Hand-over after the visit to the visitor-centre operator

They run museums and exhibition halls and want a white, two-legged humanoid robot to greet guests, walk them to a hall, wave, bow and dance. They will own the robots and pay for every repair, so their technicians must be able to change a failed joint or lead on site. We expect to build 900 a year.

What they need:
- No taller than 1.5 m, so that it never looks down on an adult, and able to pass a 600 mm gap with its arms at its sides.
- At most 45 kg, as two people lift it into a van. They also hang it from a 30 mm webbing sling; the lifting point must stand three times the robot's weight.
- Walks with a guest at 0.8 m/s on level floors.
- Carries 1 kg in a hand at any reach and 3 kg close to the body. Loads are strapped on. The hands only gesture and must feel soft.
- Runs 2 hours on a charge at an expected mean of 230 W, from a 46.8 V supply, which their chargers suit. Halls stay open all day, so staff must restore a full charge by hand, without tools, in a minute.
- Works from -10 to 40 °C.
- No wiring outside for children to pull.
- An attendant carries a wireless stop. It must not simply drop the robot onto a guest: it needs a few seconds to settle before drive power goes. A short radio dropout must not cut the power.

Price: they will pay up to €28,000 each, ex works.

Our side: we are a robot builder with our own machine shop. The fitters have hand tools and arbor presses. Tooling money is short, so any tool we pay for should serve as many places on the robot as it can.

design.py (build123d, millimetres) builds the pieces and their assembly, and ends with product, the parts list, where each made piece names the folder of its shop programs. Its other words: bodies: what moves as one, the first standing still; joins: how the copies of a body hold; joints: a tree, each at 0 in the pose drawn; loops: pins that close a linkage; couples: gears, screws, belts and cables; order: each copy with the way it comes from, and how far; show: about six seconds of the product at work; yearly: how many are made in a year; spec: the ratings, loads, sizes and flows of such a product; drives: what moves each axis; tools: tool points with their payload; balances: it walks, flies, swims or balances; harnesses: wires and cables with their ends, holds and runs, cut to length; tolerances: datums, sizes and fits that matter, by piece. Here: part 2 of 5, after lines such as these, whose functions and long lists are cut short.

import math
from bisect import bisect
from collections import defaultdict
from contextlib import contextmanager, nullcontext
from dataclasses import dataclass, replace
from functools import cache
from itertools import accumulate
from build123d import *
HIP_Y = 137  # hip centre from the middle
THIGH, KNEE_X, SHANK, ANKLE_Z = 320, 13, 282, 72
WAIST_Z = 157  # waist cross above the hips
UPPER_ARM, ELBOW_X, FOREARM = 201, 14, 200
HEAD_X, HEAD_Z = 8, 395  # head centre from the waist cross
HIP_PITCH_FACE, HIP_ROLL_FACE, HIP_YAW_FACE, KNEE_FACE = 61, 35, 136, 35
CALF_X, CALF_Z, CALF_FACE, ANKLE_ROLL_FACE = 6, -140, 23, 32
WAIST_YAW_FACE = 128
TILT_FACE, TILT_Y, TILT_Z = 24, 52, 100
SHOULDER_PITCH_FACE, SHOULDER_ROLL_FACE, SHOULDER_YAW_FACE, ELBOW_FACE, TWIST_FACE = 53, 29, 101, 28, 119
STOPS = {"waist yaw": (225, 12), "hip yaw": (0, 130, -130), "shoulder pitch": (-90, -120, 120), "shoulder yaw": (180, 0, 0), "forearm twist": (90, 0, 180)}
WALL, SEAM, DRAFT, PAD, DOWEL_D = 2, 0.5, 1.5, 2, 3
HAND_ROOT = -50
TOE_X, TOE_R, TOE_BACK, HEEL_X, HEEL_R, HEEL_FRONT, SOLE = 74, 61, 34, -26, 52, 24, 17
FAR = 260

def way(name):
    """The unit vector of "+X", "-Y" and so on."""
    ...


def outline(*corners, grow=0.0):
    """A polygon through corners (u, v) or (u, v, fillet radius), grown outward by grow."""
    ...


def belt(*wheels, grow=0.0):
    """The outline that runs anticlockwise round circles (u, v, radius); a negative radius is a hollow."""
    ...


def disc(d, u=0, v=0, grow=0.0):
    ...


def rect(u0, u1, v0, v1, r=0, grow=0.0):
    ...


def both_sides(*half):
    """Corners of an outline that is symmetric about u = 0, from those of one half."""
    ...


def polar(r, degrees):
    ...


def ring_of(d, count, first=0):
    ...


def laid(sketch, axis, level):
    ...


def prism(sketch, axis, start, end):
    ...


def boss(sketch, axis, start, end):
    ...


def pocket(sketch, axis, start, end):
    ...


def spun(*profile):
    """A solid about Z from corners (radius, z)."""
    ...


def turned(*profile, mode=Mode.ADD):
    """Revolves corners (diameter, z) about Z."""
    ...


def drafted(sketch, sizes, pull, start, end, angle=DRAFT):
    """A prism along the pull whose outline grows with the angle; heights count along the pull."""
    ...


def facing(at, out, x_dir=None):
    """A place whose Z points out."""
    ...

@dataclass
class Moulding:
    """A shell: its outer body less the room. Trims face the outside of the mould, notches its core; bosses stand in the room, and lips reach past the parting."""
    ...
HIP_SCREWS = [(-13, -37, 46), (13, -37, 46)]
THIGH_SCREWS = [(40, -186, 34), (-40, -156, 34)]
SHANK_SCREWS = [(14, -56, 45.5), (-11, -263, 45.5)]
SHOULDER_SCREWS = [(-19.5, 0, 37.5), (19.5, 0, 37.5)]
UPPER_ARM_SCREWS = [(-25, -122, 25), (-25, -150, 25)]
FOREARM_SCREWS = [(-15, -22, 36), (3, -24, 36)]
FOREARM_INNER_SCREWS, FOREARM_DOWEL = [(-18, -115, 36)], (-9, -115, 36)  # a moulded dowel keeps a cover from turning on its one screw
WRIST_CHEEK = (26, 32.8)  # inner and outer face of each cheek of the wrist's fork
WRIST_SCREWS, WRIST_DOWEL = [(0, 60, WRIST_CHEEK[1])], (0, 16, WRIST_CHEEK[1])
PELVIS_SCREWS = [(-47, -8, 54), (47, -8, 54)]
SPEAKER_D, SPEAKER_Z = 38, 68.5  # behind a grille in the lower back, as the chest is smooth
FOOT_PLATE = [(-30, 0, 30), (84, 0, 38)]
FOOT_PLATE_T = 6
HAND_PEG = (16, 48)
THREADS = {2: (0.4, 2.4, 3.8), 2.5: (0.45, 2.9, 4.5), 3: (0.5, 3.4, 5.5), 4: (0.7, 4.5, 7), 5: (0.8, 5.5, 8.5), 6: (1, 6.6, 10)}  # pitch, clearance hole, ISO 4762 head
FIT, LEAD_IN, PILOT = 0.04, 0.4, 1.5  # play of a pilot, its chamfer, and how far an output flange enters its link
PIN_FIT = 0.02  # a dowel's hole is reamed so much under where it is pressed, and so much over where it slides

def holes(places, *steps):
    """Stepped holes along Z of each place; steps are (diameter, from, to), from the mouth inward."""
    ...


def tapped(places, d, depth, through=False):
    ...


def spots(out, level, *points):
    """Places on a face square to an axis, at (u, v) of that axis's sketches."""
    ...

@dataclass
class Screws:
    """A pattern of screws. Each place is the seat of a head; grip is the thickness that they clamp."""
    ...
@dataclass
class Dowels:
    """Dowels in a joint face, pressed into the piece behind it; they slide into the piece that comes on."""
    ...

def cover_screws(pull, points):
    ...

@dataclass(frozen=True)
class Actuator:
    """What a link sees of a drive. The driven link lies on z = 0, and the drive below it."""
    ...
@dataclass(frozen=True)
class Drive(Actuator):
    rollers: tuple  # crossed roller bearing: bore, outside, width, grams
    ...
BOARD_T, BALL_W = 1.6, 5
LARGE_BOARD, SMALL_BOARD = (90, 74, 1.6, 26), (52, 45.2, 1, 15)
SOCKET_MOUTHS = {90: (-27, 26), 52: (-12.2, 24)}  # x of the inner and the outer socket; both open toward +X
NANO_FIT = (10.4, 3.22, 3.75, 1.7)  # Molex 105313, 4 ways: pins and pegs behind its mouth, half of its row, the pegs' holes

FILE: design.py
# Ratios 24.2, 21.8 and 20: at 94% the motors give 43, 14 and 8.6 N m for good, and 127, 39 and 24.8 at their peak
LARGE = Drive("Large", 100, 80, 8, 65, (4, 10, 6, 90), (5, 25, 6, 48, 5.5), (60, 76, 8, 80), (82, 22, 335), (0.5, 39, 39, 153), (88, 64, 54, 14, 4, 430, 81.6),
              (17, 26, 6803), (14, 12.4, 16), LARGE_BOARD, (1.9, 5.6), (5, 20), (4, 8), (6, 12, 45))
MEDIUM = Drive("Medium", 74, 56, 7, 44, (3, 8, 6, 65), (4, 20, 6, 31, 4), (40, 51, 5, 23), (58, 19, 150), (0.4, 36, 36, 132), (62, 43, 34, 11, 3, 180, 57.6),
               (12, 21, 6801), (9, 8.2, 12), SMALL_BOARD, (0.7, 1.9), (4, 16), (2.5, 6), (5, 10, 33))
SMALL = Drive("Small", 62, 47, 6, 34, (2.5, 8, 6, 54.5), (3, 16, 6, 23, 4), (30, 41, 5, 18), (49, 17, 103), (0.4, 36, 30, 114), (50, 35, 26, 11, 2.5, 122, 46.4),
              (12, 21, 6801), (9, 8.2, 12), SMALL_BOARD, (0.46, 1.32), (3, 16), (2.5, 6), (4, 10, 27.5),
              (25, 37, 7, 6805))  # a step on the toe puts 2.1 kN on the ankle's pivot; it bears 2.6 kN at rest
SERVO = Actuator("Servo", 34, 21, 5, 18, (2, 6, 4, 27.5), (2.5, 8, 3, 11, 3))
COVER_FLOOR, PIVOT_FLOOR, PIVOT_SHOULDER = 1.2, 0.8, 1.8  # the floor of a plain cover; how far floor and bearing shoulder of a pivot cover lie behind it
GEAR_PRESS = 0.08  # half of it is left when the housing is 40 K warmer; at any heat the keys take the torque, and the pins behind them keep gear and output bearing in place
GEAR_KEY = (10.4, 2.5, 0.05)  # diameter of a key's round, how far its pin covers it, and its play
WINDING_GAP = 1  # the least air between an end winding and any metal
RETAINED = 0.03  # play of the front rotor bearing in the ring gear, which retaining compound fills
HUB_PRESS = 0.04  # of the rotor's hub on the sun's shaft; 60 K warmer it still holds over three times the motor's peak
SHIELD_COLLAR, SHIELD_SEAT, SHIELD_RIM = 2.6, -0.8, -8.6  # from the shield's front: the end of its pilot, the housing's end, and the face on which the cover seats
SUN_SEAT, KEY_TOP = (1.2, 5), 5  # the first sun's faces, from the back of the gear set; the upper end of the output's dowel
CORD, CORD_ROOM = 1.5, 1.15  # the silicone cord by which the cover presses the driver board onto the shield's ledge
CLAMP_GRIP, CLAMP_FLANGE, CLAMP_PRESS, CLAMP_PLAY = (2.1, 4.1), (0.7, 0.6), 0.2, 0.4  # lead clamp: its floor, from the board's back; width and thickness of its flange; fit in the board, and in the tube
LEAD_X, POWER_Y, BUS_Y = 1.9, 1.2, -2.2  # where the leads pass a large clamp
CLAMP_HOLES = {90: [(d, k * LEAD_X, y) for k in (1, -1) for d, y in ((2.7, POWER_Y), (1.4, BUS_Y))], 52: [(2.2, 0.6, 0)]}  # by board: diameter, x, y; each is tight on its bundle
GROMMETS, GROMMET_WEB = {12: (8, 16), 16: (12, 21)}, (-1, -2.5)  # hole: bore, outside; faces of the 1.5 mm web that holds it


def make_housing(s):
    """The keyways run out at the back, so that they clock the ring gear before its press bites."""
    nose, end, throat, c = s.nose - FIT, s.shield_front + SHIELD_SEAT, s.rollers[1] - 4, LEAD_IN
    bore, relief, (room, _) = s.motor[0] + 0.05, max(s.motor[6] + 2.4 * WINDING_GAP, s.gears[0]), s.winding_room
    ramp = [(relief, room - 1), (s.gears[0], room + 1)] * (relief > s.gears[0])
    with BuildPart() as housing:
        turned((throat, -1), (nose - 2 * c, -1), (nose, -1 - c), (nose, s.step), (s.d - 2 * c, s.step), (s.d, s.step - c), (s.d, end), (bore + 2 * c, end),
               (bore, end + c), (bore, s.stack_front), (relief + c, s.stack_front), (relief, s.stack_front + c), *ramp, (s.gears[0], s.gear_seat),
               (s.rollers[1] + 2 * c, s.gear_seat), (s.rollers[1], s.gear_seat + c), (s.rollers[1], -3), (throat, -3))
        for keyway in s.gear_keys():
            pocket(keyway, "Z", end, s.gear_seat)
        s.mount_screws().tap()
        s.cover_screws().tap()
        holes(s.gear_pins(), (s.gear_pin[0] - PIN_FIT, 1, -s.gear_pin[1]))
    return housing.part


def flange_recess(s):
    return GROMMETS[s.tube[2]][1] + 1.5


def make_output_flange(s):
    """Its collar runs 0.2 inside the housing's throat: a greased gap seal over the bearing's rollers."""
    rim, hub, end, collar, c = s.flange - FIT, s.rollers[0], s.gear_front + 0.2, s.rollers[1] - 4.4, LEAD_IN
    recess, (top, under) = flange_recess(s), GROMMET_WEB
    with BuildPart() as flange:
        turned((recess, PILOT), (rim - 2 * c, PILOT), (rim, PILOT - c), (rim, -0.8), (collar, -0.8), (collar, -2.6), (rim, -2.6), (rim, -3), (hub, -3), (hub, end + c), (hub - 2 * c, end),
               (recess, end), (recess, under), (s.tube[2], under), (s.tube[2], top), (recess, top))
        holes(spots("+Z", PILOT, *s.output_screws().points), (THREADS[s.output[0]][1], 0, end - PILOT))
        holes([s.key_at()], (s.key[0] - PIN_FIT, PILOT, end))
    return flange.part


def make_rotor_hub(s):
    """Pressed on the sun's shaft, up to the front bearing's inner ring; the magnets are bonded on its rim."""
    d, web, bore, c = s.balls[0], s.motor[2] - FIT, s.balls[0] - HUB_PRESS, 0.3
    front, rear = s.gear_back + 1 - BALL_W, s.shield_front + 1 + BALL_W
    with BuildPart() as hub:
        turned((bore, front - c), (bore + 2 * c, front), (d + 2.5, front), (d + 2.5, front - 1), (web - 2 * c, front - 1), (web, front - 1 - c), (web, rear + 1),
               (d + 2.5, rear + 1), (d + 2.5, rear), (bore, rear))
        if web > 50:
            holes(spots("+Z", front - 1, *ring_of(37, 6)), (12, 0, rear - front + 2))  # leaves six spokes
    return hub.part


def make_bearing_shield(s):
    """Its collar reaches round the end winding into the stator's bore. The driver board lies on its ledge while it is soldered, and stays there; its rim centres and seats the cover."""
    z, seat, board, half, c = s.shield_front, s.balls[1], s.board[0] + 0.3, s.board[3] / 2, 0.3
    collar, face, rim, ledge = z + SHIELD_COLLAR, z + SHIELD_SEAT, z + SHIELD_RIM, s.board_front
    inside, outside, (_, floor) = s.motor[1] - 2 * WINDING_GAP, s.motor[6] + 2 * WINDING_GAP, s.winding_room
    with BuildPart() as shield:
        turned((seat + 2 * c, z + 6), (seat + 3, z + 6), (seat + 3, z), (inside, z), (inside, floor), (outside, floor), (outside, collar), (s.motor[0] - 2 * c, collar), (s.motor[0], collar - c),
               (s.motor[0], face), (s.d, face), (s.d, rim), (board, rim), (board, ledge), (board - 3.2, ledge), (board - 3.2, z - 1.8), (seat - 3, z - 1.8), (seat - 3, z + 0.8), (seat, z + 0.8), (seat, z + 6 - c))
        pocket(rect(0, s.d, -half, half), "Z", rim, s.board_front - BOARD_T + 0.2)  # the plug's way
        holes(spots("+Z", face, *s.cover_screws().points), (2.7, 0, rim - face))
        holes(spots("+Z", floor, *s.phase_pins()), (s.board[2] + 2.1 * WINDING_GAP, 0, z - 1.8 - floor))
    return shield.part


def make_back_cover(s, pivot):
    """Seats on the shield's rim, so that no load passes through the driver board. With a pivot, it carries the far cheek of a fork."""
    z, face, spigot, room, half = s.board_front - BOARD_T, s.shield_front + SHIELD_RIM, s.board[0] + 0.3 - FIT, s.board[0] - 2.7, s.board[3] / 2
    (d, _, width, _), back, shoulder = s.pivot, s.back - PIVOT_FLOOR * pivot, s.back - PIVOT_SHOULDER
    lip = z - CORD_ROOM + 0.15  # the spigot's end slopes from here, and keeps the cord out against the shield
    stub = [(d + 2.5, back), (d + 2.5, shoulder), (d, shoulder), (d, shoulder - width + LEAD_IN), (d - 2 * LEAD_IN, shoulder - width), (0, shoulder - width)]
    plain_large = s is LARGE and not pivot
    edge = 4 if plain_large else 0.3  # the hip's yaw drive swings close under the pelvis
    inner, outer = (x - 2 for x in SOCKET_MOUTHS[s.board[0]])
    notch = inner if plain_large else outer  # a finger reaches the plugs and their latches; the waist's cables leave along the axis
    with BuildPart() as cover:
        turned((0, s.back + COVER_FLOOR), (room, s.back + COVER_FLOOR), (room, lip), (room + 0.6, lip), (spigot, lip - 0.4), (spigot, face), (s.d, face), (s.d, back + edge), (s.d - 2 * edge, back),
               *(stub if pivot else [(0, back)]))
        holes(s.cover_screws().places(), (4.8, s.cover_screws().level - back, 0), (2.7, 0, s.cover_screws().level - face))
        pocket(outline((notch, -half, 3.2), (s.d, -half), (s.d, half), (notch, half, 3.2)), "Z", z, back)
        if s is LARGE and pivot:
            pocket(rect(inner, -12, -4, 12, 3.2), "Z", z, back)  # over the inner supply plug
    return cover.part


def make_driver_board(s, latched=(0, 1)):
    """latched: which of the inner and the outer socket are Nano-Fit, with two pegs each."""
    _, behind, half, peg = NANO_FIT
    with BuildPart() as board:
        boss(disc(s.board[0]), "Z", 0, BOARD_T)
        pocket(disc(s.tube[0] + 4), "Z", 0, BOARD_T)
        holes(spots("+Z", BOARD_T, *[(x, -y) for x, y in s.phase_pins()]), (s.board[2] + 0.2, 0, -BOARD_T))
        for k in latched:
            holes(spots("+Z", BOARD_T, *[(SOCKET_MOUTHS[s.board[0]][k] - behind, y) for y in (-half, half)]), (peg, 0, -BOARD_T))
    return board.part


def make_ring(bore, outside, width):
    """A ring of a bearing, a washer or a ring magnet, on z = 0."""
    with BuildPart() as ring:
        turned((bore, 0), (outside, 0), (outside, width), (bore, width))
    return ring.part


def make_gear_case(s):
    """The ring gear of both stages; its keys stand outside, so that the rim behind the teeth is whole. All teeth are drawn at their pitch circles"""
    d, front, back, seat, ring = s.gears[0] + GEAR_PRESS, s.gear_front, s.gear_back, s.balls[1] + RETAINED, s.teeth[0] * s.teeth[3]
    throat, web, shoulder, (end, _) = s.rollers[1] - 4, carrier_web(s) + 0.3, s.gear_seat - 0.3, s.winding_room
    with BuildPart() as case:
        turned((throat, front), (s.rollers[1] - 0.3, front), (s.rollers[1] - 0.3, shoulder), (d - 1, shoulder), (d, shoulder - 1), (d, end), (seat + 3, end),
               (seat + 3, back - 4), (seat, back - 4), (seat, back + 1), (seat - 3, back + 1), (seat - 3, back + 1.8), (ring, back + 1.8), (ring, web), (throat, web))
        for key in s.gear_keys(-GEAR_KEY[2]):
            boss((key - disc(d - 1.2)).face(), "Z", back + s.gear_pin[0] + GEAR_KEY[2], shoulder)
    return case.part


def carrier_web(s):
    return s.output[4] - s.output[1] - 0.5


def make_gear_carrier(s):
    """The output carrier with its pilot, and the tube that takes the cable and the output magnet. The planets and the first stage's carrier are drawn as one with it"""
    d, front, end, pilot, web = s.rollers[0] + 4, s.gear_front, s.board_front + 0.2, flange_recess(s) - FIT, carrier_web(s)
    (first, second, ring), low = (s.teeth[0] * z for z in s.teeth[1:]), s.gear_back + 2.3
    with BuildPart() as carrier:
        turned((s.tube[1], front + 2), (pilot - 0.6, front + 2), (pilot, front + 1.7), (pilot, front), (d, front), (d, web), (second, web), (second, low + 4.5), (d, low + 4.5), (d, low + 3),
               (s.tube[0], low + 3), (s.tube[0], end), (s.tube[1], end))
        for sun, count, start, stop in ((first, 3, low, low + 3), (second, 4, low + 4.5, web)):
            for x, y in ring_of((sun + ring) / 2, count, 45):
                boss(disc((ring - sun) / 2 - 0.6, x, y), "Z", start, stop)
        tapped(spots("+Z", front, *s.output_screws().points), s.output[0], front - web + 1, True)
        holes([s.key_at()], (s.key[0] + PIN_FIT + FIT, front, KEY_TOP - s.key[1] - 0.5))  # with room for the scatter of its place
    return carrier.part


def make_sun(s):
    """The first sun is cut on the reducer's hollow input shaft, which runs in both rotor bearings. The rim under its teeth is 1.6 (large) or 2.1 tooth depths."""
    d, sun, bore, (back, tip), end, c = s.balls[0], s.teeth[0] * s.teeth[1], s.tube[0] + 0.6, (s.gear_back + z for z in SUN_SEAT), s.shield_front - 1.3, 0.3
    with BuildPart() as shaft:
        turned((bore, tip), (sun, tip), (sun, back), (d + 1.2, back), (d + 1.2, s.gear_back + 1), (d, s.gear_back + 1), (d, end + c), (d - 2 * c, end), (bore, end))
    return shaft.part


def make_stator(s):
    outside, gap, _, stack, winding, _, coil = s.motor
    front, back = s.stack_front, s.stack_front - stack
    with BuildPart() as stator:
        turned((gap, front), (gap + 0.6, front), (gap + 0.6, front + winding), (coil, front + winding), (coil, front), (outside, front), (outside, back), (coil, back),
               (coil, back - winding), (gap + 0.6, back - winding), (gap + 0.6, back), (gap, back))
        for x, y in s.phase_pins():
            boss(disc(s.board[2], x, y), "Z", back - winding, s.board_front - BOARD_T - 1)
    return stator.part


def make_rotor(s):
    _, gap, bore, stack, *_ = s.motor
    front, back, stop = s.stack_front + 0.5, s.stack_front - stack - 0.5, s.gear_back - BALL_W
    with BuildPart() as rotor:
        turned((bore - 1.2, front), (gap - 1, front), (gap - 1, back), (bore, back), (bore, stop), (bore - 1.2, stop))
    return rotor.part


def form_lead_clamp(s):
    """A soft cup, pressed into the driver board's middle. Its floor grips the leads on the fixed side of the joint, and its wall keeps them off the turning tube."""
    (floor, top), (wide, thick), hole = CLAMP_GRIP, CLAMP_FLANGE, s.tube[0] / 2 + 2
    seat, wall, face = hole + CLAMP_PRESS / 2, s.tube[1] / 2 - CLAMP_PLAY, BOARD_T - 0.2
    body = spun((0, -thick), (hole + wide, -thick), (hole + wide - 0.03, 0), (seat + 0.03, 0), (seat, face - 0.3), (seat - 0.3, face), (wall, face), (wall - 0.1, top), (0, top))
    cup = spun((0, -thick - 1), (wall + 1.6, -thick - 1), (wall + 1.5, -thick), (wall - 1, -thick, 2), (wall - 1.1, floor), (0, floor))
    return Moulding("+Z", body, cup, [drafted(disc, size, "+Z", floor, top) for size in CLAMP_HOLES[s.board[0]]], parting=-thick)


SERVO_LENGTH, SERVO_SOCKETS = 33, [(9, 0), (-9, 0)]


def make_servo_case():
    s = SERVO
    with BuildPart() as case:
        turned((0, -9), (s.flange + 0.06, -9), (s.flange + 0.06, -1), (s.nose - FIT, -1), (s.nose - FIT, s.step), (s.d, s.step), (s.d, 1 - SERVO_LENGTH), (s.d - 2, -SERVO_LENGTH), (0, -SERVO_LENGTH))
        tapped(spots("+Z", s.step, *s.mount_screws().points), s.mount[0], 5, True)
        for x, _ in SERVO_SOCKETS:
            pocket(rect(x - 2.4, x + 2.4, -5.1, 5.1), "Z", -SERVO_LENGTH, 5 - SERVO_LENGTH)  # JST PH, 4 ways
    return case.part


def make_servo_output():
    with BuildPart() as output:
        boss(disc(SERVO.flange - FIT), "Z", -9, PILOT)
        tapped(spots("+Z", PILOT, *SERVO.output_screws().points), SERVO.output[0], 8, True)
    return output.part


# ================================================================ standard parts
def make_screw(standard, d, length):
    head, high = (THREADS[d][2], d) if standard == "ISO4762" else (1.9 * d, 0.55 * d)
    crown = [(head, 0.9 * high), (0.9 * head, high)] if standard == "ISO4762" else [(head, 0.15 * high), (0.85 * head, 0.55 * high), (0.5 * head, high)]
    with BuildPart() as screw:
        turned((0, -length), (d, -length), (d, 0), (head, 0), *crown, (0, high))
        pocket(outline(*ring_of((0.92 if standard == "ISO4762" else 0.75) * d, 6)), "Z", high, 0.45 * high)
    return screw.part


PINS = {"Pivot": (8, 6, 6, 6.5, 13, 1.5), "Waist": (8, 16, 6, 6.5, 13, 1.5), "Wrist": (4, 5.4, 3, 4.5, 6.5, 1.2), "Hand": (4, 7.3, 3, 4.5, 6.5, 1.2),
        "Wrist pivot": (6, 8, 4, 6.5, 11, 1.5)}  # shoulder and its length, thread and its length, head and its height
BUSHES = {"Pivot": (8, 10, 5.5, 15), "Wrist": (4, 5.5, 5, 9), "Ankle trunnion": (10, 12, 7, 18), "Wrist trunnion": (6, 8, 7, 12)}  # bore, outside, length in all, flange
BUSH_FLANGE, END_PLAY = 1, 0.1
BUSH_ROOM = BUSH_FLANGE + END_PLAY


def make_shoulder_screw(kind):
    """The shoulder stands on z = 0."""
    d, length, thread, reach, head, high = PINS[kind]
    with BuildPart() as screw:
        turned((0, -reach), (thread, -reach), (thread, 0), (d - FIT, 0), (d - FIT, length), (head, length), (head, length + high), (0, length + high))
        pocket(outline(*ring_of(0.58 * d, 6)), "Z", length + high, length - 1)
    return screw.part


def make_bush(kind):
    """Rolled from strip. The flange seats on z = 0, and the body goes down."""
    (bore, outside, length, flange), lead, upright = BUSHES[kind], 0.6, (Align.CENTER, Align.CENTER, Align.MIN)
    with BuildPart() as bush:
        with Locations((0, 0, BUSH_FLANGE - length)):
            Cylinder(outside / 2, length, align=upright)
        chamfer(bush.edges().filter_by(GeomType.CIRCLE).sort_by(Axis.Z)[0], lead, lead * math.tan(math.radians(20)), reference=bush.faces().filter_by(GeomType.CYLINDER)[0])
        Cylinder(flange / 2, BUSH_FLANGE, align=upright)
        Cylinder(bore / 2, 3 * length, mode=Mode.SUBTRACT)
        fillet(bush.edges().filter_by(GeomType.CIRCLE).group_by(Axis.Z)[-1].sort_by(SortBy.RADIUS)[0], 0.9 * BUSH_FLANGE)  # the bend
        with Locations((0, -flange / 2, 0)):
            Box(0.1 + 0.008 * outside, flange, 3 * length, mode=Mode.SUBTRACT)  # the joint
    return bush.part


def make_grommet(hole):
    """The web that holds it lies below z = 0."""
    (bore, outside), web, lip = GROMMETS[hole], GROMMET_WEB[0] - GROMMET_WEB[1], 2
    with BuildPart() as grommet:
        with Locations((0, 0, lip / 2), (0, 0, -web - lip / 2)):
            Cylinder(outside / 2, lip)
        fillet(grommet.edges(), 0.4 * lip)
        with Locations((0, 0, -web / 2)):
            Cylinder(hole / 2, web)
        with Locations((0, 0, lip)):
            Cylinder(bore / 2, web + 2 * lip, align=(Align.CENTER, Align.CENTER, Align.MAX), mode=Mode.SUBTRACT)
        fillet(grommet.edges().filter_by(GeomType.CIRCLE).filter_by(lambda e: abs(e.radius - bore / 2) < 0.01), 0.2 * lip)
    return grommet.part


def make_dowel(d, length):
    with BuildPart() as dowel:
        turned((0, 0), (0.9 * d, 0), (d, 0.17 * d), (d, length - 0.17 * d), (0.9 * d, length), (0, length))
    return dowel.part


def make_stop_pin(d, length):
    with BuildPart() as pin:
        turned((0, 0), (0.92 * d, 0), (d, 0.16 * d), (d, length, 0.08 * d), (0, length))
    return pin.part


def cord_sweep(s):
    """Degrees of the board's rim that its cord covers; it leaves the plug's way open."""
    return 360 - 2 * round(math.degrees(math.asin((s.board[3] + 2) / s.board[0])))


def make_board_cord(s):
    with BuildPart() as cord:
        revolve(laid(disc(CORD, (s.board[0] + 0.3 - CORD) / 2), "Y", 0).rotate(Axis.Z, 180 - cord_sweep(s) / 2), Axis.Z, cord_sweep(s))
    return cord.part


ROD_END_BALL, ROD_END_WIDTH, ROD_END_STUD, ROD_END_D, ROD_END_FOOT = 14, 18, 33, 6, 12


def make_rod_end_body():
    """The bolt runs along Z, the stud along X."""
    with BuildPart() as body:
        boss(disc(20), "Z", -2.5, 2.5)
        boss(disc(ROD_END_D), "X", 9, ROD_END_STUD)
        Sphere(ROD_END_BALL / 2 + 0.03, mode=Mode.SUBTRACT)
    return body.part


def make_rod_end_ball():
    half = [(ROD_END_D + 2.2, 6), (ROD_END_FOOT, ROD_END_WIDTH / 2 - 0.6), (ROD_END_FOOT, ROD_END_WIDTH / 2), (0, ROD_END_WIDTH / 2)]
    with BuildPart() as ball:
        Sphere(ROD_END_BALL / 2)
        turned(*half, *[(d, -z) for d, z in reversed(half)])
        Cylinder(ROD_END_D / 2, ROD_END_WIDTH, mode=Mode.SUBTRACT)
    return ball.part


# ================================================================ frames
# Where each drive stands in the link that carries it. X points to its outer socket.
WAIST_YAW_AT = facing((0, 0, WAIST_YAW_FACE), "+Z", "-X")
HIP_ROLL_AT = facing((HIP_ROLL_FACE, 0, 0), "+X", "-Y")
HIP_YAW_AT = facing((0, 0, -HIP_YAW_FACE), "-Z", "+X")
KNEE_AT = facing((KNEE_X, KNEE_FACE, -THIGH), "+Y", "+Z")
CALF_AT = facing((CALF_X, CALF_FACE, CALF_Z), "+Y", "+Z") * Rot(0, 0, -15)
ANKLE_ROLL_AT = facing((-ANKLE_ROLL_FACE, 0, 0), "-X", "+Z")
SHOULDER_ROLL_AT = facing((SHOULDER_ROLL_FACE, 0, 0), "+X", "-Y")
SHOULDER_YAW_AT = facing((0, 0, -SHOULDER_YAW_FACE), "-Z", "+X")
WRIST_PITCH_Z, WRIST_PITCH_FACE, WRIST_ROLL_FACE = 45, 20, 30
WRIST_PITCH_AT = facing((0, WRIST_PITCH_FACE, WRIST_PITCH_Z), "+Y", "+X")
WRIST_ROLL_AT = facing((WRIST_ROLL_FACE, 0, 0), "+X", "-Y")
NECK_FACE, NOD_FACE = 305, 16
NECK_YAW_AT = facing((HEAD_X, 0, NECK_FACE), "+Z", "-Y")
NECK_PITCH_AT = facing((0, NOD_FACE, 0), "+Y", "-X")


def hip_pitch_at(side):
    return facing((0, side * (HIP_Y - HIP_PITCH_FACE), 0), "+Y" if side > 0 else "-Y", "-X")


def tilt_at(side):
    return facing((TILT_FACE, side * TILT_Y, TILT_Z), "+X", "+Z") * Rot(0, 0, side * 60)


def elbow_at(side):
    return facing((ELBOW_X, side * ELBOW_FACE, -UPPER_ARM), "+Y" if side > 0 else "-Y", "+Z")


def twist_at(side):
    return facing((-ELBOW_X, 0, -TWIST_FACE), "-Z", "+Y" if side > 0 else "-Y")


# ---------------------------------------------------------------- pelvis and waist
BARREL_D, BARREL_FLAT, BARREL_BORE, WAIST_CUP_D, WAIST_RIM_D = 112, 54, 100.15, 107, 121
WAIST_FLOOR = BARREL_FLAT + 4.4
SADDLE, TONGUE = (44, 28, 48), 30  # half length, half width and height of the waist cup's seat; half length of the tongue that takes the yaw torque
WAIST_CUP_SCREWS = Screws(5, 16, 5.2, "+Z", SADDLE[2] + 5.2, [(x, y) for x in (-37, 37) for y in (-21, 21)])
RING_CIRCLE, RING_FLANGE, RING_DOWEL = 106, 4, (3, 8, 45)  # the dowel's diameter, length and angle
RING_SCREWS = Screws(3, 10, RING_FLANGE, "+Z", LARGE.step + RING_FLANGE, ring_of(RING_CIRCLE, 8, 22.5))  # they grip with 220 N m
WAIST_GROOVES, WAIST_GROOVE = (70, 76), (1.6, 0.6)  # heights; width and depth
CROSS_HALF, CROSS_FRONT, CROSS_BACK, CROSS_T = 25.4, 14.9, -37.9, 14
YOKE_WALL, ROD_X, ROD_Y = 10.5, 41, 31
CROSS_SEAT = 10  # how deep the shoulder of a pin is let into the cross
THRUST_WASHER, RETAINER = (10, 20, 1.5), (5.3, 20, 1.2)  # on the trunnion of the roll axis, before the front ear: bore, outside, thickness
TRUNNION_END = TILT_FACE - 1 + THRUST_WASHER[2] + END_PLAY
RETAINER_SCREW = Screws(5, 16, RETAINER[2], "+X", TRUNNION_END + RETAINER[2], [(0, 0)])
YAW_LUG = (12, 24, 30, 6)  # the corner of the waist yoke that meets the stop pin: where it starts, is widest and ends along each side, and how far it stands out


def ring_dowel():
    return Pos(*polar(RING_CIRCLE / 2, RING_DOWEL[2]), LARGE.step)


def make_drive_ring():
    """Its flange seats on the end of the barrel, or in the waist cup."""
    hub, seat = LARGE.d - 0.5, RING_SCREWS.level
    with BuildPart() as ring:
        turned((LARGE.nose, -1), (hub, -1), (hub, seat), (BARREL_D, seat), (BARREL_D, LARGE.step + LEAD_IN), (BARREL_D - 2 * LEAD_IN, LARGE.step), (LARGE.nose, LARGE.step))
        LARGE.mount_screws().clear(sunk=4.2)
        RING_SCREWS.clear()
        holes([ring_dowel()], (RING_DOWEL[0] - PIN_FIT, RING_FLANGE, 0))
        LARGE.stop_holes(Location(), STOPS["waist yaw"][1:])
    return ring.part


def ring_holes(at):
    RING_SCREWS.tap(at)
    holes([at * ring_dowel()], (RING_DOWEL[0] + PIN_FIT, 0, -5), (RING_DOWEL[0] - 0.3, -5, -6))


def make_pelvis_frame():
    """A barrel round both hip pitch drives, with a saddle for the waist."""
    half, (long, wide, high) = HIP_Y - HIP_PITCH_FACE + LARGE.step, SADDLE
    with BuildPart() as frame:
        boss(disc(BARREL_D) & rect(-BARREL_FLAT, BARREL_FLAT, -BARREL_FLAT, BARREL_FLAT), "Y", -half, half)
        boss(outline(*both_sides((49.5, 25), (long, 36, 12), (long, high), (TONGUE, high), (TONGUE, BARREL_FLAT - 0.6), (TONGUE - 0.6, BARREL_FLAT))), "Y", -wide, wide)
        pocket(disc(BARREL_BORE), "Y", -half, half)
        pocket(rect(-30, 30, -26, 20, 11), "X", -FAR, FAR)
        pocket(rect(-49, 24, -14, 14, 11), "Z", 0, FAR)
        pocket(rect(-22, 22, -46, 46, 11), "Z", -FAR, 0)
        WAIST_CUP_SCREWS.tap(through=18)
        for side, pull in ((1, "+X"), (-1, "-X")):
            ring_holes(hip_pitch_at(side))
            cover_screws(pull, PELVIS_SCREWS).tap(through=6)
    return frame.part


def make_waist_cup():
    top, seat, floor, foot, bed = WAIST_YAW_FACE, WAIST_YAW_FACE + LARGE.step, WAIST_FLOOR, SADDLE[2], BARREL_D + 1
    with BuildPart() as cup:
        turned((0, foot), (WAIST_CUP_D, foot), (WAIST_CUP_D, top - 19), (bed, top - 19), (bed, top - 12), (WAIST_RIM_D - 2, top - 12), (WAIST_RIM_D, top - 11), (WAIST_RIM_D, top),
               (bed, top), (bed, seat), (BARREL_BORE + 0.8, seat), (BARREL_BORE, seat - 0.4), (BARREL_BORE, floor), (0, floor))
        for z in WAIST_GROOVES:
            pocket(disc(FAR) - disc(WAIST_CUP_D - 2 * WAIST_GROOVE[1]), "Z", z, z + WAIST_GROOVE[0])
        pocket(rect(-TONGUE, TONGUE, -FAR, FAR, grow=FIT / 2), "Z", foot, BARREL_FLAT + 0.3)
        pocket(rect(-49, 24, -14, 14, 11), "Z", foot, floor)
        WAIST_CUP_SCREWS.clear(sunk=floor - WAIST_CUP_SCREWS.level)
        ring_holes(WAIST_YAW_AT)
    return cup.part


def cross_pins():
    """The four pins of the waist cross: two of the pitch axis, then the trunnion and the pin of the roll axis."""
    return [facing((0, CROSS_HALF, 0), "+Y"), facing((0, -CROSS_HALF, 0), "-Y"), facing((CROSS_FRONT, 0, 0), "+X"), facing((CROSS_BACK, 0, 0), "-X")]


def bush_seats(places, thick):
    """Reamed seats of the waist's bushes, with room for the pin's head in a thicker wall."""
    outside, end, far = BUSHES["Pivot"][1], BUSHES["Pivot"][2] + END_PLAY, BUSH_ROOM + thick
    holes(places, *([(PINS["Pivot"][4] + 1, far, end)] if far > end else []), (outside, min(far, end), BUSH_ROOM))


def make_waist_yoke():
    base, inner, front = WAIST_YAW_FACE + 10.5, CROSS_HALF + BUSH_ROOM, ROD_X - ROD_END_WIDTH / 2
    outer, foot, (start, widest, end, proud) = inner + YOKE_WALL, ROD_END_FOOT / 2, YAW_LUG
    lug = [(outer, start, 12), (outer + proud, widest, 6), (outer + proud, end, 2)]
    with BuildPart() as yoke:
        boss(outline((-outer, -outer, 24), (outer, -outer, 3), *lug, *[(y, x, r) for x, y, r in reversed(lug)], (-outer, outer, 24)), "Z", WAIST_YAW_FACE, base)
        for side in (1, -1):
            boss(outline((-10, base), (front, base), (front, WAIST_Z + foot + 1, 1), (10, WAIST_Z + 9.5, 8), (-10, WAIST_Z + 9.5, 8)), "Y", side * inner, side * outer)
        pocket(rect(-FAR, -29.5, -14, 14, 5.5), "Z", base - 6, base)  # room for the rear ear of the torso
        LARGE.output_seat(WAIST_YAW_AT, 10.5, bore=18)
        bush_seats([Pos(0, 0, WAIST_Z) * pin for pin in cross_pins()[:2]], YOKE_WALL)
        tapped(spots("+X", front, (ROD_Y, WAIST_Z), (-ROD_Y, WAIST_Z)), ROD_END_D, 9)
        LARGE.stop_lug(WAIST_YAW_AT, "waist yaw")
    return yoke.part


def make_waist_cross():
    half = [(CROSS_FRONT, 11, 3), (7, 14, 4), (7, CROSS_HALF), (-7, CROSS_HALF), (-7, 14, 4), (-18, 7, 4), (CROSS_BACK, 7)]
    with BuildPart() as cross:
        boss(outline(*half, *[(c[0], -c[1], *c[2:]) for c in reversed(half)]), "Z", -CROSS_T / 2, CROSS_T / 2)
        pocket(disc(16), "Z", -CROSS_T / 2, CROSS_T / 2)
        boss(disc(BUSHES["Ankle trunnion"][0] - FIT), "X", CROSS_FRONT, TRUNNION_END)
        RETAINER_SCREW.tap(through=TRUNNION_END)
        left, right, _, rear = (pin * Pos(0, 0, -CROSS_SEAT) for pin in cross_pins())
        holes([left, right, rear], (PINS["Waist"][0], CROSS_SEAT, 0))
        tapped([left, right], 6, 9, True)
        tapped([rear], 6, 9)
    return cross.part


CRANK_R, CRANK_T, ANKLE_LEVER, WRIST_CRANK_R = 33, 8, 153, 14  # the ankle's lever points back and up
TILT_ROD = math.hypot(TILT_Z, TILT_Y - CRANK_R - ROD_Y)
ROD_SLEEVE_END = 21  # from the ball's centre


def make_crank(pin=ROD_END_D):
    with BuildPart() as crank:
        boss(belt((0, 0, 24), (CRANK_R, 0, pin + 1)), "Z", 0, CRANK_T)
        MEDIUM.output_seat(Location(), CRANK_T, bore=16)
        tapped(spots("+Z", CRANK_T, (CRANK_R, 0)), pin, CRANK_T, True)
    return crank.part


def make_tilt_rod():
    length = TILT_ROD - 2 * ROD_SLEEVE_END
    with BuildPart() as rod:
        turned((0, 0), (9.2, 0), (10, 0.4), (10, length - 0.4), (9.2, length), (0, length))
        tapped([facing((0, 0, 0), "-Z"), facing((0, 0, length), "+Z")], ROD_END_D, 14)
    return rod.part


# ---------------------------------------------------------------- hips and shoulders
TIE_BRIDGE, TIE_HOLE, GROOVE_FLOOR = -18, 3.2, 5  # x of the bridge in a bracket's cable groove; a hole for a cable tie; metal under the groove


def drum_bracket(s, foot, face):
    """Sits on a pitch drive's flange and holds the roll drive, which is the drum that shows."""
    half, thick = s.flange / 2 + 3.5, foot - s.d / 2 - 0.5
    with BuildPart() as bracket:
        boss(outline((-half, -half, half - 1), (face - 1, -half), (face - 1, half), (-half, half, half - 1)), "Y", -foot, thick - foot)
        boss(belt((0, 0, s.d / 2), (6 - foot, half - 6, 6), (6 - foot, 6 - half, 6)), "X", face + s.step, face - 1)
        if s is MEDIUM:
            boss(rect(-s.stop[2] - 1.5, 0, -18, 18, 6), "Y", -foot, s.output[4] - foot)
            s.stop_lug(facing((0, -foot, 0), "+Y", "+Z"), "shoulder pitch")
        s.ring_seat(facing((face, 0, 0), "+X", "-Y"))
        s.output_seat(facing((0, -foot, 0), "+Y", "+Z"), thick, bore=round(s.tube[1] + 7.6))
        groove = s.tube[1] / 2 - 0.6
        pocket(rect(GROOVE_FLOOR - foot, 0, -groove, groove, groove - 0.3), "X", -FAR, 0)  # cable way
        holes(spots("-Y", -foot, (TIE_BRIDGE, groove), (TIE_BRIDGE, -groove)), (TIE_HOLE, 0, -thick))
        pocket(belt((TIE_BRIDGE, groove, 1.8), (TIE_BRIDGE, -groove, 1.8)), "Y", -foot, PILOT + 1.8 - foot)  # the tie's way under the bridge
        if s is MEDIUM:
            pocket(rect(9 - foot, 0, -9, 9, 3.2), "X", -FAR, -12)  # room to plug the roll drive in
    return bracket.part


def make_hip_bracket():
    return drum_bracket(LARGE, HIP_PITCH_FACE, HIP_ROLL_FACE)


def make_shoulder_bracket():
    return drum_bracket(MEDIUM, SHOULDER_PITCH_FACE, SHOULDER_ROLL_FACE)


HIP_CHEEK, HIP_LEG, HIP_JOG, HIP_LUG = 46, (50.5, 57, 19), (-44, -55.5), 47.5  # leg: inner face, outer face, half width
HIP_CHEEK_SCREWS = Screws(4, 10, 3.8, "-X", -HIP_LUG - 3.8, [(y, 5 - HIP_YAW_FACE) for y in (-8.5, 0, 8.5)])
HIP_CHEEK_PIN = (4, 18)  # two hardened dowels, half in the ring and half in the cheek, take the yaw torque across their joint: diameter and length
HIP_CHEEK_PINS = spots("-X", -HIP_LUG, *[(y, 5 - HIP_YAW_FACE) for y in (-15.5, 15.5)])
HIP_FLARE, HIP_CABLE_HOLE = 10.5, 20  # radius at which the yoke's leg runs out into its ring, and the hole on its roll axis
SHOULDER_CHEEK, SHOULDER_LEG, SHOULDER_JOG = 37.5, (31.5, 37.5, 13), -34
SHOULDER_CHEEK_SCREWS = Screws(3, 8, 2.8, "-X", -SHOULDER_LEG[0] - 2.8, [(y, 4 - SHOULDER_YAW_FACE) for y in (-3.5, 3.5)])
SHOULDER_CHEEK_DOWELS = Dowels("-X", -SHOULDER_LEG[0], [(y, 4 - SHOULDER_YAW_FACE) for y in (-9.5, 9.5)])  # they take the yaw torque across the joint


def hip_cheek(side, bottom):
    """A cheek of the hip fork: close to the drum above, and stepped out round the yaw drive below."""
    (inner, outer, half), face = HIP_LEG, HIP_ROLL_FACE if side > 0 else pivot_face(LARGE, HIP_ROLL_FACE)
    boss(belt((0, 0, 35.5 if side > 0 else 19), (2 - half, HIP_JOG[1] + 2, 2), (half - 2, HIP_JOG[1] + 2, 2)), "X", side * face, side * HIP_CHEEK)
    boss(rect(-half, half, HIP_JOG[1], HIP_JOG[0]), "X", side * face, side * outer)
    boss(rect(-half, half, bottom, HIP_JOG[0]), "X", side * inner, side * outer)


def pivot_face(s, face):
    """How far the far cheek of a fork lies from the joint's centre, where the drive's output lies at face."""
    return PIVOT_SHOULDER - s.back - face


def pivot_seat(s, at):
    """Seat of a drive's pivot bearing in a far cheek; Z of the place points at the drive."""
    _, seat, width, _ = s.pivot
    holes([at], (seat, 0, -width - 0.3), (seat - 3, -width - 0.3, -12))

def make_hip_yoke():
    (inner, outer, half), bottom, top = HIP_LEG, 1 - HIP_YAW_FACE, -HIP_YAW_FACE - LARGE.step
    ring = outline((-HIP_LUG, -50, 31), (outer, -50, 40), (outer, 50, 40), (-HIP_LUG, 50, 31))
    foot = outline(*both_sides((50, bottom), (50, top), (half, top, HIP_FLARE), (half, HIP_JOG[1])))
    with BuildPart() as yoke:
        hip_cheek(1, bottom)
        boss(ring, "Z", bottom, top)
        add(prism(foot, "X", inner, outer) & prism(ring, "Z", bottom, 0))
        LARGE.ring_seat(HIP_YAW_AT)
        LARGE.stop_holes(HIP_YAW_AT, STOPS["hip yaw"][1:])
        LARGE.output_seat(HIP_ROLL_AT, HIP_CHEEK - HIP_ROLL_FACE, bore=HIP_CABLE_HOLE)
        pocket(rect(-9, 9, -82, 0, 5.5), "X", HIP_CHEEK + 1, FAR)  # cable window
        for side in (1, -1):
            pocket(rect(*sorted((side * (half - 4), side * FAR)), -FAR, 0), "X", outer - 1.2, FAR)  # cable ties pass under the cover
        HIP_CHEEK_SCREWS.tap(through=11)
        holes(HIP_CHEEK_PINS, (HIP_CHEEK_PIN[0] - PIN_FIT, 0, -12))
        cover_screws("+X", HIP_SCREWS).tap()
    return yoke.part


def make_hip_cheek():
    with BuildPart() as cheek:
        hip_cheek(-1, 0.4 - HIP_YAW_FACE)
        boss(rect(-HIP_LEG[2], HIP_LEG[2], 0.4 - HIP_YAW_FACE, -HIP_YAW_FACE - LARGE.step - 0.5), "X", -HIP_LEG[0], -HIP_LUG)
        pocket(rect(-9, 9, -118, -64, 8), "X", -FAR, 0)
        pivot_seat(LARGE, facing((-pivot_face(LARGE, HIP_ROLL_FACE), 0, 0), "+X"))
        HIP_CHEEK_SCREWS.clear(sunk=5.7)
        holes(HIP_CHEEK_PINS, (HIP_CHEEK_PIN[0] + PIN_FIT, HIP_LEG[1] - HIP_LUG, 0))
        cover_screws("-X", HIP_SCREWS).tap()
    return cheek.part


def shoulder_cheek(side, face, bottom):
    inner, outer, half = SHOULDER_LEG
    shape = belt((0, 0, 25), (-half - 12, -36, -12), (1 - half, bottom + 1, 1), (half - 1, bottom + 1, 1), (half + 12, -36, -12))
    boss(shape, "X", side * face, side * outer)
    pocket(rect(-30, 30, -FAR, SHOULDER_JOG), "X", side * face, side * inner)


def make_shoulder_yoke():
    inner, outer, half = SHOULDER_LEG
    with BuildPart() as yoke:
        shoulder_cheek(1, SHOULDER_ROLL_FACE, 1 - SHOULDER_YAW_FACE)
        boss(rect(-inner, inner, -31, 31, 18) + rect(0, outer, -half, half), "Z", 1 - SHOULDER_YAW_FACE, -SHOULDER_YAW_FACE - SMALL.step)
        SMALL.ring_seat(SHOULDER_YAW_AT)
        SMALL.stop_holes(SHOULDER_YAW_AT, STOPS["shoulder yaw"][1:])
        MEDIUM.output_seat(SHOULDER_ROLL_AT * Rot(0, 0, 30), SHOULDER_CHEEK - SHOULDER_ROLL_FACE, bore=16)
        pocket(rect(-7, 7, -57, -36, 3.5), "X", inner, FAR)  # cable window
        SHOULDER_CHEEK_SCREWS.tap(through=10)
        SHOULDER_CHEEK_DOWELS.press()
        cover_screws("+X", SHOULDER_SCREWS).tap(through=8.5)
    return yoke.part


def make_shoulder_cheek():
    face = pivot_face(MEDIUM, SHOULDER_ROLL_FACE)
    with BuildPart() as cheek:
        shoulder_cheek(-1, face, 0.5 - SHOULDER_YAW_FACE)
        pivot_seat(MEDIUM, facing((-face, 0, 0), "+X"))
        SHOULDER_CHEEK_SCREWS.clear(sunk=3.2)
        SHOULDER_CHEEK_DOWELS.slide(SHOULDER_LEG[1] - SHOULDER_LEG[0])
        cover_screws("-X", SHOULDER_SCREWS).tap(through=7.5)
    return cheek.part


# ---------------------------------------------------------------- legs
THIGH_PAD = 6  # the thigh's web is so much thicker where its front wall runs out
CRADLE_PAD = 8  # the cradle's ring is so much thicker behind the rod's pin and the arm below it
SHANK_PLATE = (39, 45.5)
CALF_POSTS = [(22, -92), (10, -192)]
CALF_DOWELS = [(22, -83.5), (9, -200.5)]  # one beside the screw of each post
ANKLE_PIN = polar(CRANK_R, ANKLE_LEVER)
ANKLE_ROD = math.hypot(CALF_X + KNEE_X, CALF_Z + SHANK)
FOOT_TOP = SOLE - ANKLE_Z
HEEL_POST, TOE_POST = (-ANKLE_ROLL_FACE - 8, -ANKLE_ROLL_FACE), [pivot_face(SMALL, ANKLE_ROLL_FACE) + x for x in (0, 8)]
TOE_EYE = (43, 9)  # round the pivot bearing: diameter, length
FOOT_SCREWS = [Screws(4, 12, 3.5, "-Z", FOOT_TOP - 3.5, [(sum(post) / 2, y) for y in (-13, 13)], "ISO7380") for post in (HEEL_POST, TOE_POST)]
FOOT_DOWELS = [Dowels("-Z", FOOT_TOP, [(sum(post) / 2, y) for y in (-6, 6)]) for post in (HEEL_POST, TOE_POST)]


def calf_screws(side):
    return Screws(4, 10, 2.3, "+Y" if side > 0 else "-Y", side * (SHANK_PLATE[0] + 2.3), CALF_POSTS)


def calf_dowels(side):
    return Dowels("+Y" if side > 0 else "-Y", side * SHANK_PLATE[0], CALF_DOWELS)


def make_thigh_frame():
    """An angle section from the yaw flange down to the ring of the knee drive."""
    top, foot, half, web = -HIP_YAW_FACE, -HIP_YAW_FACE - 10.5, KNEE_FACE - 1, KNEE_FACE + LARGE.step
    side = belt((KNEE_X, -THIGH, 50), (74, -258, -30), (43, top - 1, 1), (-43, top - 1, 1), (-41, -159, 3), (-84, -252, -66))
    pad = outline((36.5, -190), (36.5, -198, 12), (20, -226, 20), (20, -288), (70, -288), (70, -190))  # clear of the driver's way to the yaw flange's screws
    with BuildPart() as frame:
        boss(outline((-44, top), (-44, -162, 3), (-36.5, -162, 3), (-36.5, foot, 7.5), (36.5, foot, 7.5), (36.5, -262, 3), (44, -262, 3), (44, top)), "Y", -half, half)
        pocket(outline((-40, -196), (-half, -196), (web - THIGH_PAD, -264), (-40, -264)), "X", 30, 50)
        boss(side, "Y", web, half)
        boss((side & pad) - disc(LARGE.d + 1, KNEE_X, -THIGH), "Y", web - THIGH_PAD, web)
        pocket(belt((8, -236, 11), (0, -178, 18)), "Y", web, half)
        LARGE.output_seat(HIP_YAW_AT, 10.5, longer=5, bore=18)
        LARGE.stop_lug(HIP_YAW_AT, "hip yaw")
        LARGE.ring_seat(KNEE_AT)
        for pull in ("+Y", "-Y"):
            cover_screws(pull, THIGH_SCREWS).tap()
    return frame.part


def make_shank_plate(side):
    """The left plate sits on the knee's flange, the right one on the pivot behind the drive."""
    inner, outer, pull, hub = *SHANK_PLATE, "+Y" if side > 0 else "-Y", 35 if side > 0 else 19
    face = KNEE_FACE if side > 0 else pivot_face(LARGE, KNEE_FACE)
    with BuildPart() as plate:
        boss(belt((0, 0, min(hub, 31)), (-KNEE_X, -SHANK, 13), (*CALF_POSTS[1], 10), (*CALF_POSTS[0], 9)), "Y", side * inner, side * outer)
        boss(disc(2 * hub), "Y", side * face, side * inner)
        for window in ([(-5, -66, 9), (-5, -92, 9)], [(0, -124, 12), (-4, -166, 10)], [(-9, -208, 7), (-11, -240, 6)]):
            pocket(belt(*window), "Y", side * inner, side * outer)
        if side > 0:
            LARGE.output_seat(facing((0, KNEE_FACE, 0), "+Y", "+X"), outer - KNEE_FACE, bore=20)
        else:
            pivot_seat(LARGE, facing((0, -face, 0), "+Y"))
        holes(spots(pull, side * outer, (-KNEE_X, -SHANK)), (BUSHES["Ankle trunnion"][1], 0, inner - outer))
        calf_screws(side).clear(sunk=4.2)
        calf_dowels(side).slide(outer - inner)
        cover_screws(pull, SHANK_SCREWS).tap(through=outer - inner)
    return plate.part


def make_calf_mount():
    """Holds the ankle pitch drive, and spaces the shank plates."""
    with BuildPart() as mount:
        boss(belt((*CALF_DOWELS[0], 5), (CALF_X - 0.5, CALF_Z, 37), (*CALF_DOWELS[1], 5), (CALF_X + 0.5, CALF_Z, 37)), "Y", CALF_FACE + MEDIUM.step, CALF_FACE - 1)
        for post, pin in zip(CALF_POSTS, CALF_DOWELS):
            boss(belt((*post, 7), (*pin, 4)), "Y", -SHANK_PLATE[0], SHANK_PLATE[0])
        MEDIUM.ring_seat(CALF_AT)
        for side in (1, -1):
            calf_screws(side).tap()
            calf_dowels(side).press()
    return mount.part


def make_link_rod(length, thick, eye, seat):
    with BuildPart() as rod:
        boss(belt((0, 0, eye), (length, 0, eye)), "Z", 0, thick)
        holes(spots("+Z", thick, (0, 0), (length, 0)), (seat, 0, -thick))
    return rod.part


def make_ankle_cradle():
    """Rocks between the shank plates on two trunnions, and holds the roll drive."""
    back, front, half, pin = 1 - ANKLE_ROLL_FACE, -ANKLE_ROLL_FACE - SMALL.step, SHANK_PLATE[0] - BUSH_ROOM, CALF_FACE + CRANK_T
    with BuildPart() as cradle:
        boss(outline((-half, 7), (-half, -22), (-24, -22, 4), (-14, -31, 10), (14, -31, 10), (24, -22, 4), (half, -22), (half, 7), (pin, 7), (pin, 31, 9), (-pin, 31, 23), (-pin, 7)), "X", back, front)
        boss(outline((23.8, 9.5), (23.8, -6), (29, -22), (half, -22), (half, 7), (pin, 7), (pin, 21), (19, 21), (19, 15)), "X", back - CRADLE_PAD, back)
        for side in (1, -1):
            boss(outline((back, -22), (front, -22), (8, -6, 6), (8, 7, 6), (-5, 7, 6), (front, -1, 5.2), (front, 7), (back, 7)), "Y", side * 31.5, side * half)  # it runs into the ring with a radius
            boss(disc(BUSHES["Ankle trunnion"][0] - FIT), "Y", side * half, side * (half + BUSHES["Ankle trunnion"][2]))
        SMALL.ring_seat(ANKLE_ROLL_AT)
        SMALL.mount_screws().clear(ANKLE_ROLL_AT, SMALL.ring + CRADLE_PAD)
        tapped(spots("+Y", pin, ANKLE_PIN), 6, 8.5)
    return cradle.part


def make_foot_post(heel):
    start, end = HEEL_POST if heel else TOE_POST
    with BuildPart() as post:
        boss(belt((0, 0, 19.5 if heel else TOE_EYE[0] / 2), (-19, FOOT_TOP + 1, 1), (19, FOOT_TOP + 1, 1)), "X", start, end)
        if heel:
            SMALL.output_seat(ANKLE_ROLL_AT, end - start)
        else:
            boss(disc(TOE_EYE[0] - 2), "X", end, start + TOE_EYE[1])
            pivot_seat(SMALL, facing((start, 0, 0), "-X"))
        FOOT_SCREWS[not heel].tap()
        FOOT_DOWELS[not heel].press()
    return post.part


def make_foot_plate():
    with BuildPart() as plate:
        boss(belt(*FOOT_PLATE), "Z", FOOT_TOP - FOOT_PLATE_T, FOOT_TOP)
        for screws in FOOT_SCREWS:
            holes(screws.places(), (8.5, 2.5, 0), (4.5, 0, -3.5))
        for dowels in FOOT_DOWELS:
            dowels.slide(FOOT_PLATE_T)
    return plate.part


# ---------------------------------------------------------------- arms
WRIST_TOP = FOREARM - TWIST_FACE
WRIST_SEAT = (64, WRIST_TOP - SMALL.stop_top - 0.4)  # the heights between which the cheeks lie on the wrist mount
HAND_YOKE = (-35.5, -31.5, WRIST_ROLL_FACE + PILOT, 35.5)
CRADLE_BACK, WRIST_CRANK_T = -29.5, WRIST_CHEEK[0] - BUSH_ROOM - WRIST_PITCH_FACE
ARM_TIE = (-20, -136)  # y and z of the cable tie on the upper arm's back
FOREARM_TIE = (-9, -36)  # x and z of the tie on the forearm's yoke, between two holes
FOREARM_COLLAR, FOREARM_WEB = (34.2, 32, -54.5, -41), (-10, 14)  # the collar's half depth, half width to the inner side, and heights; the two edges of the web behind the twist drive
PEG_SCREWS = Screws(3, 12, 5, "+Z", HAND_ROOT + 5, [(-4, 0), (4, 0)])


def dowel_hole(pull, dowel, depth):
    holes(spots(pull, dowel[2] * way(pull).Y, dowel), (DOWEL_D + 0.4, 0, -depth))


def wrist_cheek_screws(side):
    inner, outer = WRIST_CHEEK
    return Screws(3, 12, outer - inner, "+Y" if side > 0 else "-Y", side * outer, [(x, z) for x in (-5, 5) for z in (WRIST_SEAT[0] + 3.2, WRIST_SEAT[1] - 3.2)], "ISO7380")


def wrist_cheek_dowels(side):
    return Dowels("+Y" if side > 0 else "-Y", side * WRIST_CHEEK[0], [(x, sum(WRIST_SEAT) / 2) for x in (-10.5, 10.5)])


def wrist_pivot(side):
    return facing((0, side * (WRIST_CHEEK[0] - BUSH_ROOM), 0), "+Y" if side > 0 else "-Y")


def make_upper_arm_frame():
    top, foot, web, half = -SHOULDER_YAW_FACE, -SHOULDER_YAW_FACE - 8, ELBOW_FACE + SMALL.step, UPPER_ARM_SCREWS[0][2]
    with BuildPart() as frame:
        boss(outline((-28.5, top), (-28.5, -157, 3), (-21.5, -157, 3), (-21.5, foot, 7.2), (20, foot), (20, top)), "Y", -half, half)
        boss(belt((ELBOW_X, -UPPER_ARM, 31), (30, -152, -18), (19, top - 1, 1), (-27.5, top - 1, 1), (-25.5, -154, 3)), "Y", web - 1, half)
        pocket(disc(63, ELBOW_X, -UPPER_ARM), "Y", web - 1, web)
        boss(disc(62, ELBOW_X, -UPPER_ARM), "Y", web, ELBOW_FACE - 1)
        SMALL.output_seat(SHOULDER_YAW_AT, top - foot, longer=4, bore=15)
        SMALL.stop_lug(SHOULDER_YAW_AT, "shoulder yaw")
        SMALL.ring_seat(elbow_at(1))
        holes(spots("-X", -28.5, (ARM_TIE[0] + 3, ARM_TIE[1])), (TIE_HOLE, 0, -7))
        for pull in ("+Y", "-Y"):
            cover_screws(pull, UPPER_ARM_SCREWS).tap()
    return frame.part


def make_forearm_yoke():
    """Sits on the elbow's flange. Below its collar, which shows in the crook, a side wall and a back web stand at right angles round the twist drive: each takes the bending in its own plane."""
    x, bottom, top, inner, outer = -ELBOW_X, 1 - TWIST_FACE, -TWIST_FACE - SMALL.step, 31.5, FOREARM_SCREWS[0][2]
    deep, wide, under, over = FOREARM_COLLAR
    with BuildPart() as yoke:
        boss(belt((0, 0, 18.5), (x - 11, -46, 10), (x - 20, bottom + 1, 1), (x + 20, bottom + 1, 1), (x + 61, -46, -40)), "Y", ELBOW_FACE, outer)
        pocket(rect(-FAR, FAR, top, under), "Y", ELBOW_FACE, outer)
        boss(rect(x - 17, x + 17, top, under), "Y", inner, outer)
        boss(outline((x - deep, -outer), (x + 31, -outer), (x + 31, outer), (x - deep, outer)), "Z", bottom, top)
        boss(outline((x - deep, -wide, 26), (x + deep, -wide, 32), (x + deep, outer, 27), (x - deep, outer)), "Z", under, over)
        boss(rect(x - deep, x - inner, *FOREARM_WEB), "Z", top, under)
        pocket(disc(FAR) - (disc(74, x, 0) & disc(74, x + 1, 0)), "Z", bottom, over)
        pocket(disc(52, x + 3, -1.5), "Z", under, over)
        SMALL.ring_seat(twist_at(1))
        SMALL.stop_holes(twist_at(1), STOPS["forearm twist"][1:])
        SMALL.output_seat(facing((0, ELBOW_FACE, 0), "+Y", "+X"), outer - ELBOW_FACE, bore=14.6)
        pocket(belt((x, -62.5, 7.5), (x, -70, 7.5)), "Y", inner, outer)  # cable window
        holes(spots("+Y", outer, *[(FOREARM_TIE[0] + k * 3.5, FOREARM_TIE[1]) for k in (1, -1)]), (THREADS[3][1], 0, ELBOW_FACE - outer))
        cover_screws("+Y", FOREARM_SCREWS).tap()
        cover_screws("-Y", FOREARM_INNER_SCREWS).tap()
        dowel_hole("-Y", FOREARM_DOWEL, 16)
    return yoke.part


def make_wrist_mount():
    """Sits on the twist flange, spaces the cheeks, and holds the wrist's pitch servo."""
    top, foot, web = facing((0, 0, WRIST_TOP), "-Z", "+X"), WRIST_SEAT[0], WRIST_PITCH_FACE + SERVO.step
    with BuildPart() as mount:
        boss(rect(-20, 20, -WRIST_CHEEK[0], WRIST_CHEEK[0], 6), "Z", foot, WRIST_TOP)
        pocket(rect(-FAR, FAR, 8 - WRIST_CHEEK[0], web), "Z", foot, WRIST_TOP - 9)
        boss(outline((-17.2, foot), (-17.2, WRIST_PITCH_Z - 17, 17), (17.2, WRIST_PITCH_Z - 17, 17), (17.2, foot)), "Y", web, WRIST_PITCH_FACE - 1)
        SMALL.output_seat(top, 9, bore=15)
        SMALL.stop_lug(top, "forearm twist")
        SERVO.ring_seat(WRIST_PITCH_AT)
        for side in (1, -1):
            wrist_cheek_screws(side).tap()
            wrist_cheek_dowels(side).press()
    return mount.part


def make_wrist_cheek():
    """The heads of the two pivot screws tie both cheeks to the cradle, so that they share a load from the side."""
    (inner, outer), (foot, top) = WRIST_CHEEK, WRIST_SEAT
    with BuildPart() as cheek:
        boss(outline(*both_sides((6.5, -6.5, 6), (6.5, foot - 7.5, 8), (14, foot - 2, 3), (14, top, 2))), "Y", inner, outer)
        holes(spots("+Y", outer, (0, 0)), (BUSHES["Wrist trunnion"][1], 0, inner - outer))
        wrist_cheek_screws(1).clear()
        wrist_cheek_dowels(1).slide(outer - inner)
        cover_screws("+Y", WRIST_SCREWS).tap(through=outer - inner)
        dowel_hole("+Y", WRIST_DOWEL, outer - inner)
    return cheek.part


def make_wrist_crank():
    with BuildPart() as crank:
        boss(belt((0, 0, 10.5), (WRIST_CRANK_R, 0, 4)), "Z", 0, WRIST_CRANK_T)
        SERVO.output_seat(Rot(0, 0, 60), WRIST_CRANK_T)
        tapped(spots("+Z", WRIST_CRANK_T, (WRIST_CRANK_R, 0)), 3, WRIST_CRANK_T, True)
    return crank.part


def make_wrist_cradle():
    half, front, wall = WRIST_CHEEK[0] - BUSH_ROOM, WRIST_ROLL_FACE + SERVO.step, 7
    with BuildPart() as cradle:
        boss(rect(CRADLE_BACK, WRIST_ROLL_FACE - 1, -half, half, 8), "Z", -5.5, 5.5)
        window = [(CRADLE_BACK + 5, half - wall, 3.2), (6, half - wall, 6), (12, half - 5, 6), (front, half - 5, 3.2)]
        pocket(outline(*window, *[(x, -y, r) for x, y, r in reversed(window)]), "Z", -5.5, 5.5)
        boss(rect(-17.3, 17.3, -17, 17, 10), "X", front, WRIST_ROLL_FACE - 1)
        SERVO.ring_seat(WRIST_ROLL_AT)
        tapped([wrist_pivot(1), wrist_pivot(-1)], PINS["Wrist pivot"][2], wall, True)
        tapped([facing((-WRIST_CRANK_R, half, 0), "+Y")], 3, wall, True)
        tapped([facing((CRADLE_BACK, 0, 0), "-X")], 3, 5, True)
    return cradle.part


def make_hand_yoke():
    rear, rear_in, front_in, front = HAND_YOKE
    with BuildPart() as yoke:
        boss(belt((0, 0, 11), (-46.5, -28, -40), (-10, HAND_ROOT + 1, 1), (10, HAND_ROOT + 1, 1), (46.5, -28, -40)), "X", rear, front)
        pocket(outline((rear_in, 20), (rear_in, HAND_ROOT + 5, 6), (front_in, HAND_ROOT + 5, 6), (front_in, 20)), "Y", -20, 20)
        SERVO.output_screws().clear(WRIST_ROLL_AT, 2.5)
        holes(spots("-X", rear, (0, 0)), (BUSHES["Wrist"][1], 0, rear - rear_in))
        PEG_SCREWS.clear()
    return yoke.part


def make_hand_peg():
    d, length = HAND_PEG
    with BuildPart() as peg:
        turned((0, HAND_ROOT), (d, HAND_ROOT), (d - 2 * length * math.tan(math.radians(1)), HAND_ROOT - length), (0, HAND_ROOT - length))
        PEG_SCREWS.tap()
    return peg.part


# ---------------------------------------------------------------- torso and head
PLATE_X, PLATE_T = 39, 4
DECK_Z, DECK_T, DECK_HALF = 142, 8, 68
TIE_POST, DECK_TIE, NECK_TIE = (4, 16), (11.5, 0), (-11, 13)  # pressed dowels, to which cables are tied
NECK_STOP = 22  # a stop pin stands so far before the neck's axis, in a notch of the post, so that the head can't wind up its cables
WAIST_PLATE_SCREWS = Screws(4, 12, 3.8, "+Z", DECK_Z + 3.8, [(TILT_FACE - 4.5, y) for y in (-26, -13, 13, 26)])
BRIDGE_Z, BRIDGE_T, BRIDGE_HALF, BRIDGE_ENDS = 50, 12, 20, (-PLATE_X, TILT_FACE + MEDIUM.step)
BRIDGE_SCREWS = [Screws(4, 12, PLATE_T, out, x + PLATE_T * way(out).X, [(y, BRIDGE_Z) for y in (-15, 15)]) for out, x in zip(("-X", "+X"), BRIDGE_ENDS)]
BRIDGE_DOWELS = [Dowels(out, x, [(y, BRIDGE_Z) for y in (-8, 8)]) for out, x in zip(("-X", "+X"), BRIDGE_ENDS)]
POWER_BOARD, POWER_BOARD_AT, STANDOFF = (58, 128), (7, 0, DECK_Z + DECK_T + 6), 6
POWER_BOARD_HOLES = [(x, y) for x in (-24.5, 24.5) for y in (-59.5, 59.5)]
POWER_SOCKETS = {
    "battery": ("J1", 0, 46), "left leg": ("J2", -9, 6), "right leg": ("J3", -9, -6), "left arm": ("J4", -23, 46), "right arm": ("J5", -23, -46), "left waist": ("J6", -23, 30),
    "right waist": ("J7", -23, -30), "neck": ("J8", -4, -28), "computer supply": ("J9", 23, -24), "computer buses": ("J10", 23, 0), "left leg bus": ("J11", -9, 16),
    "right leg bus": ("J12", -9, -16), "stop receiver": ("J13", 23, 20), "AI supply": ("J14", -23, 18),
}
POWER_BOARD_NOTCH = (-17, 11)  # depth to which the rear edge is cut for the waist's cables, and half width
COMPUTER, AI_MODULE, LIDAR = (32, 96, 216, 274), (28, 88, 88, 139), (40, 142, 214)  # depth, width and heights of the first two; width and heights
IMU_AT, RECEIVER_AT = (68, 170), (37, 175)
BACK_UNIT_SCREWS = {name: Screws(3, 8, PLATE_T, "+X", -PLATE_X, points) for name, points in {
    "AI module": [(y, z) for y in (-38, 38) for z in (94, 133)], "Speaker": [(y, SPEAKER_Z) for y in (-12, 12)]}.items()}
UNIT_SCREWS = {name: Screws(3, 8, PLATE_T, "-X", PLATE_X, points) for name, points in {
    "Computer": [(y, z) for y in (-38, 38) for z in (230, 268)], "Lidar": [(0, 162), (0, 204)],
    "Inertial sensor": [(IMU_AT[0] + d, IMU_AT[1]) for d in (-9, 9)],
    "Stop receiver": [(RECEIVER_AT[0] + d, RECEIVER_AT[1] - 6) for d in (-9, 9)]}.items()}
FACE_X, FACE_T, HEAD_POST_D, HEAD_POST_SEAT = 44, 2, 10, 10.03
FACE_SCREWS = Screws(3, 8, FACE_T, "+X", FACE_X + FACE_T, [(NOD_FACE + 3, z) for z in (-32.5, 9.5)])
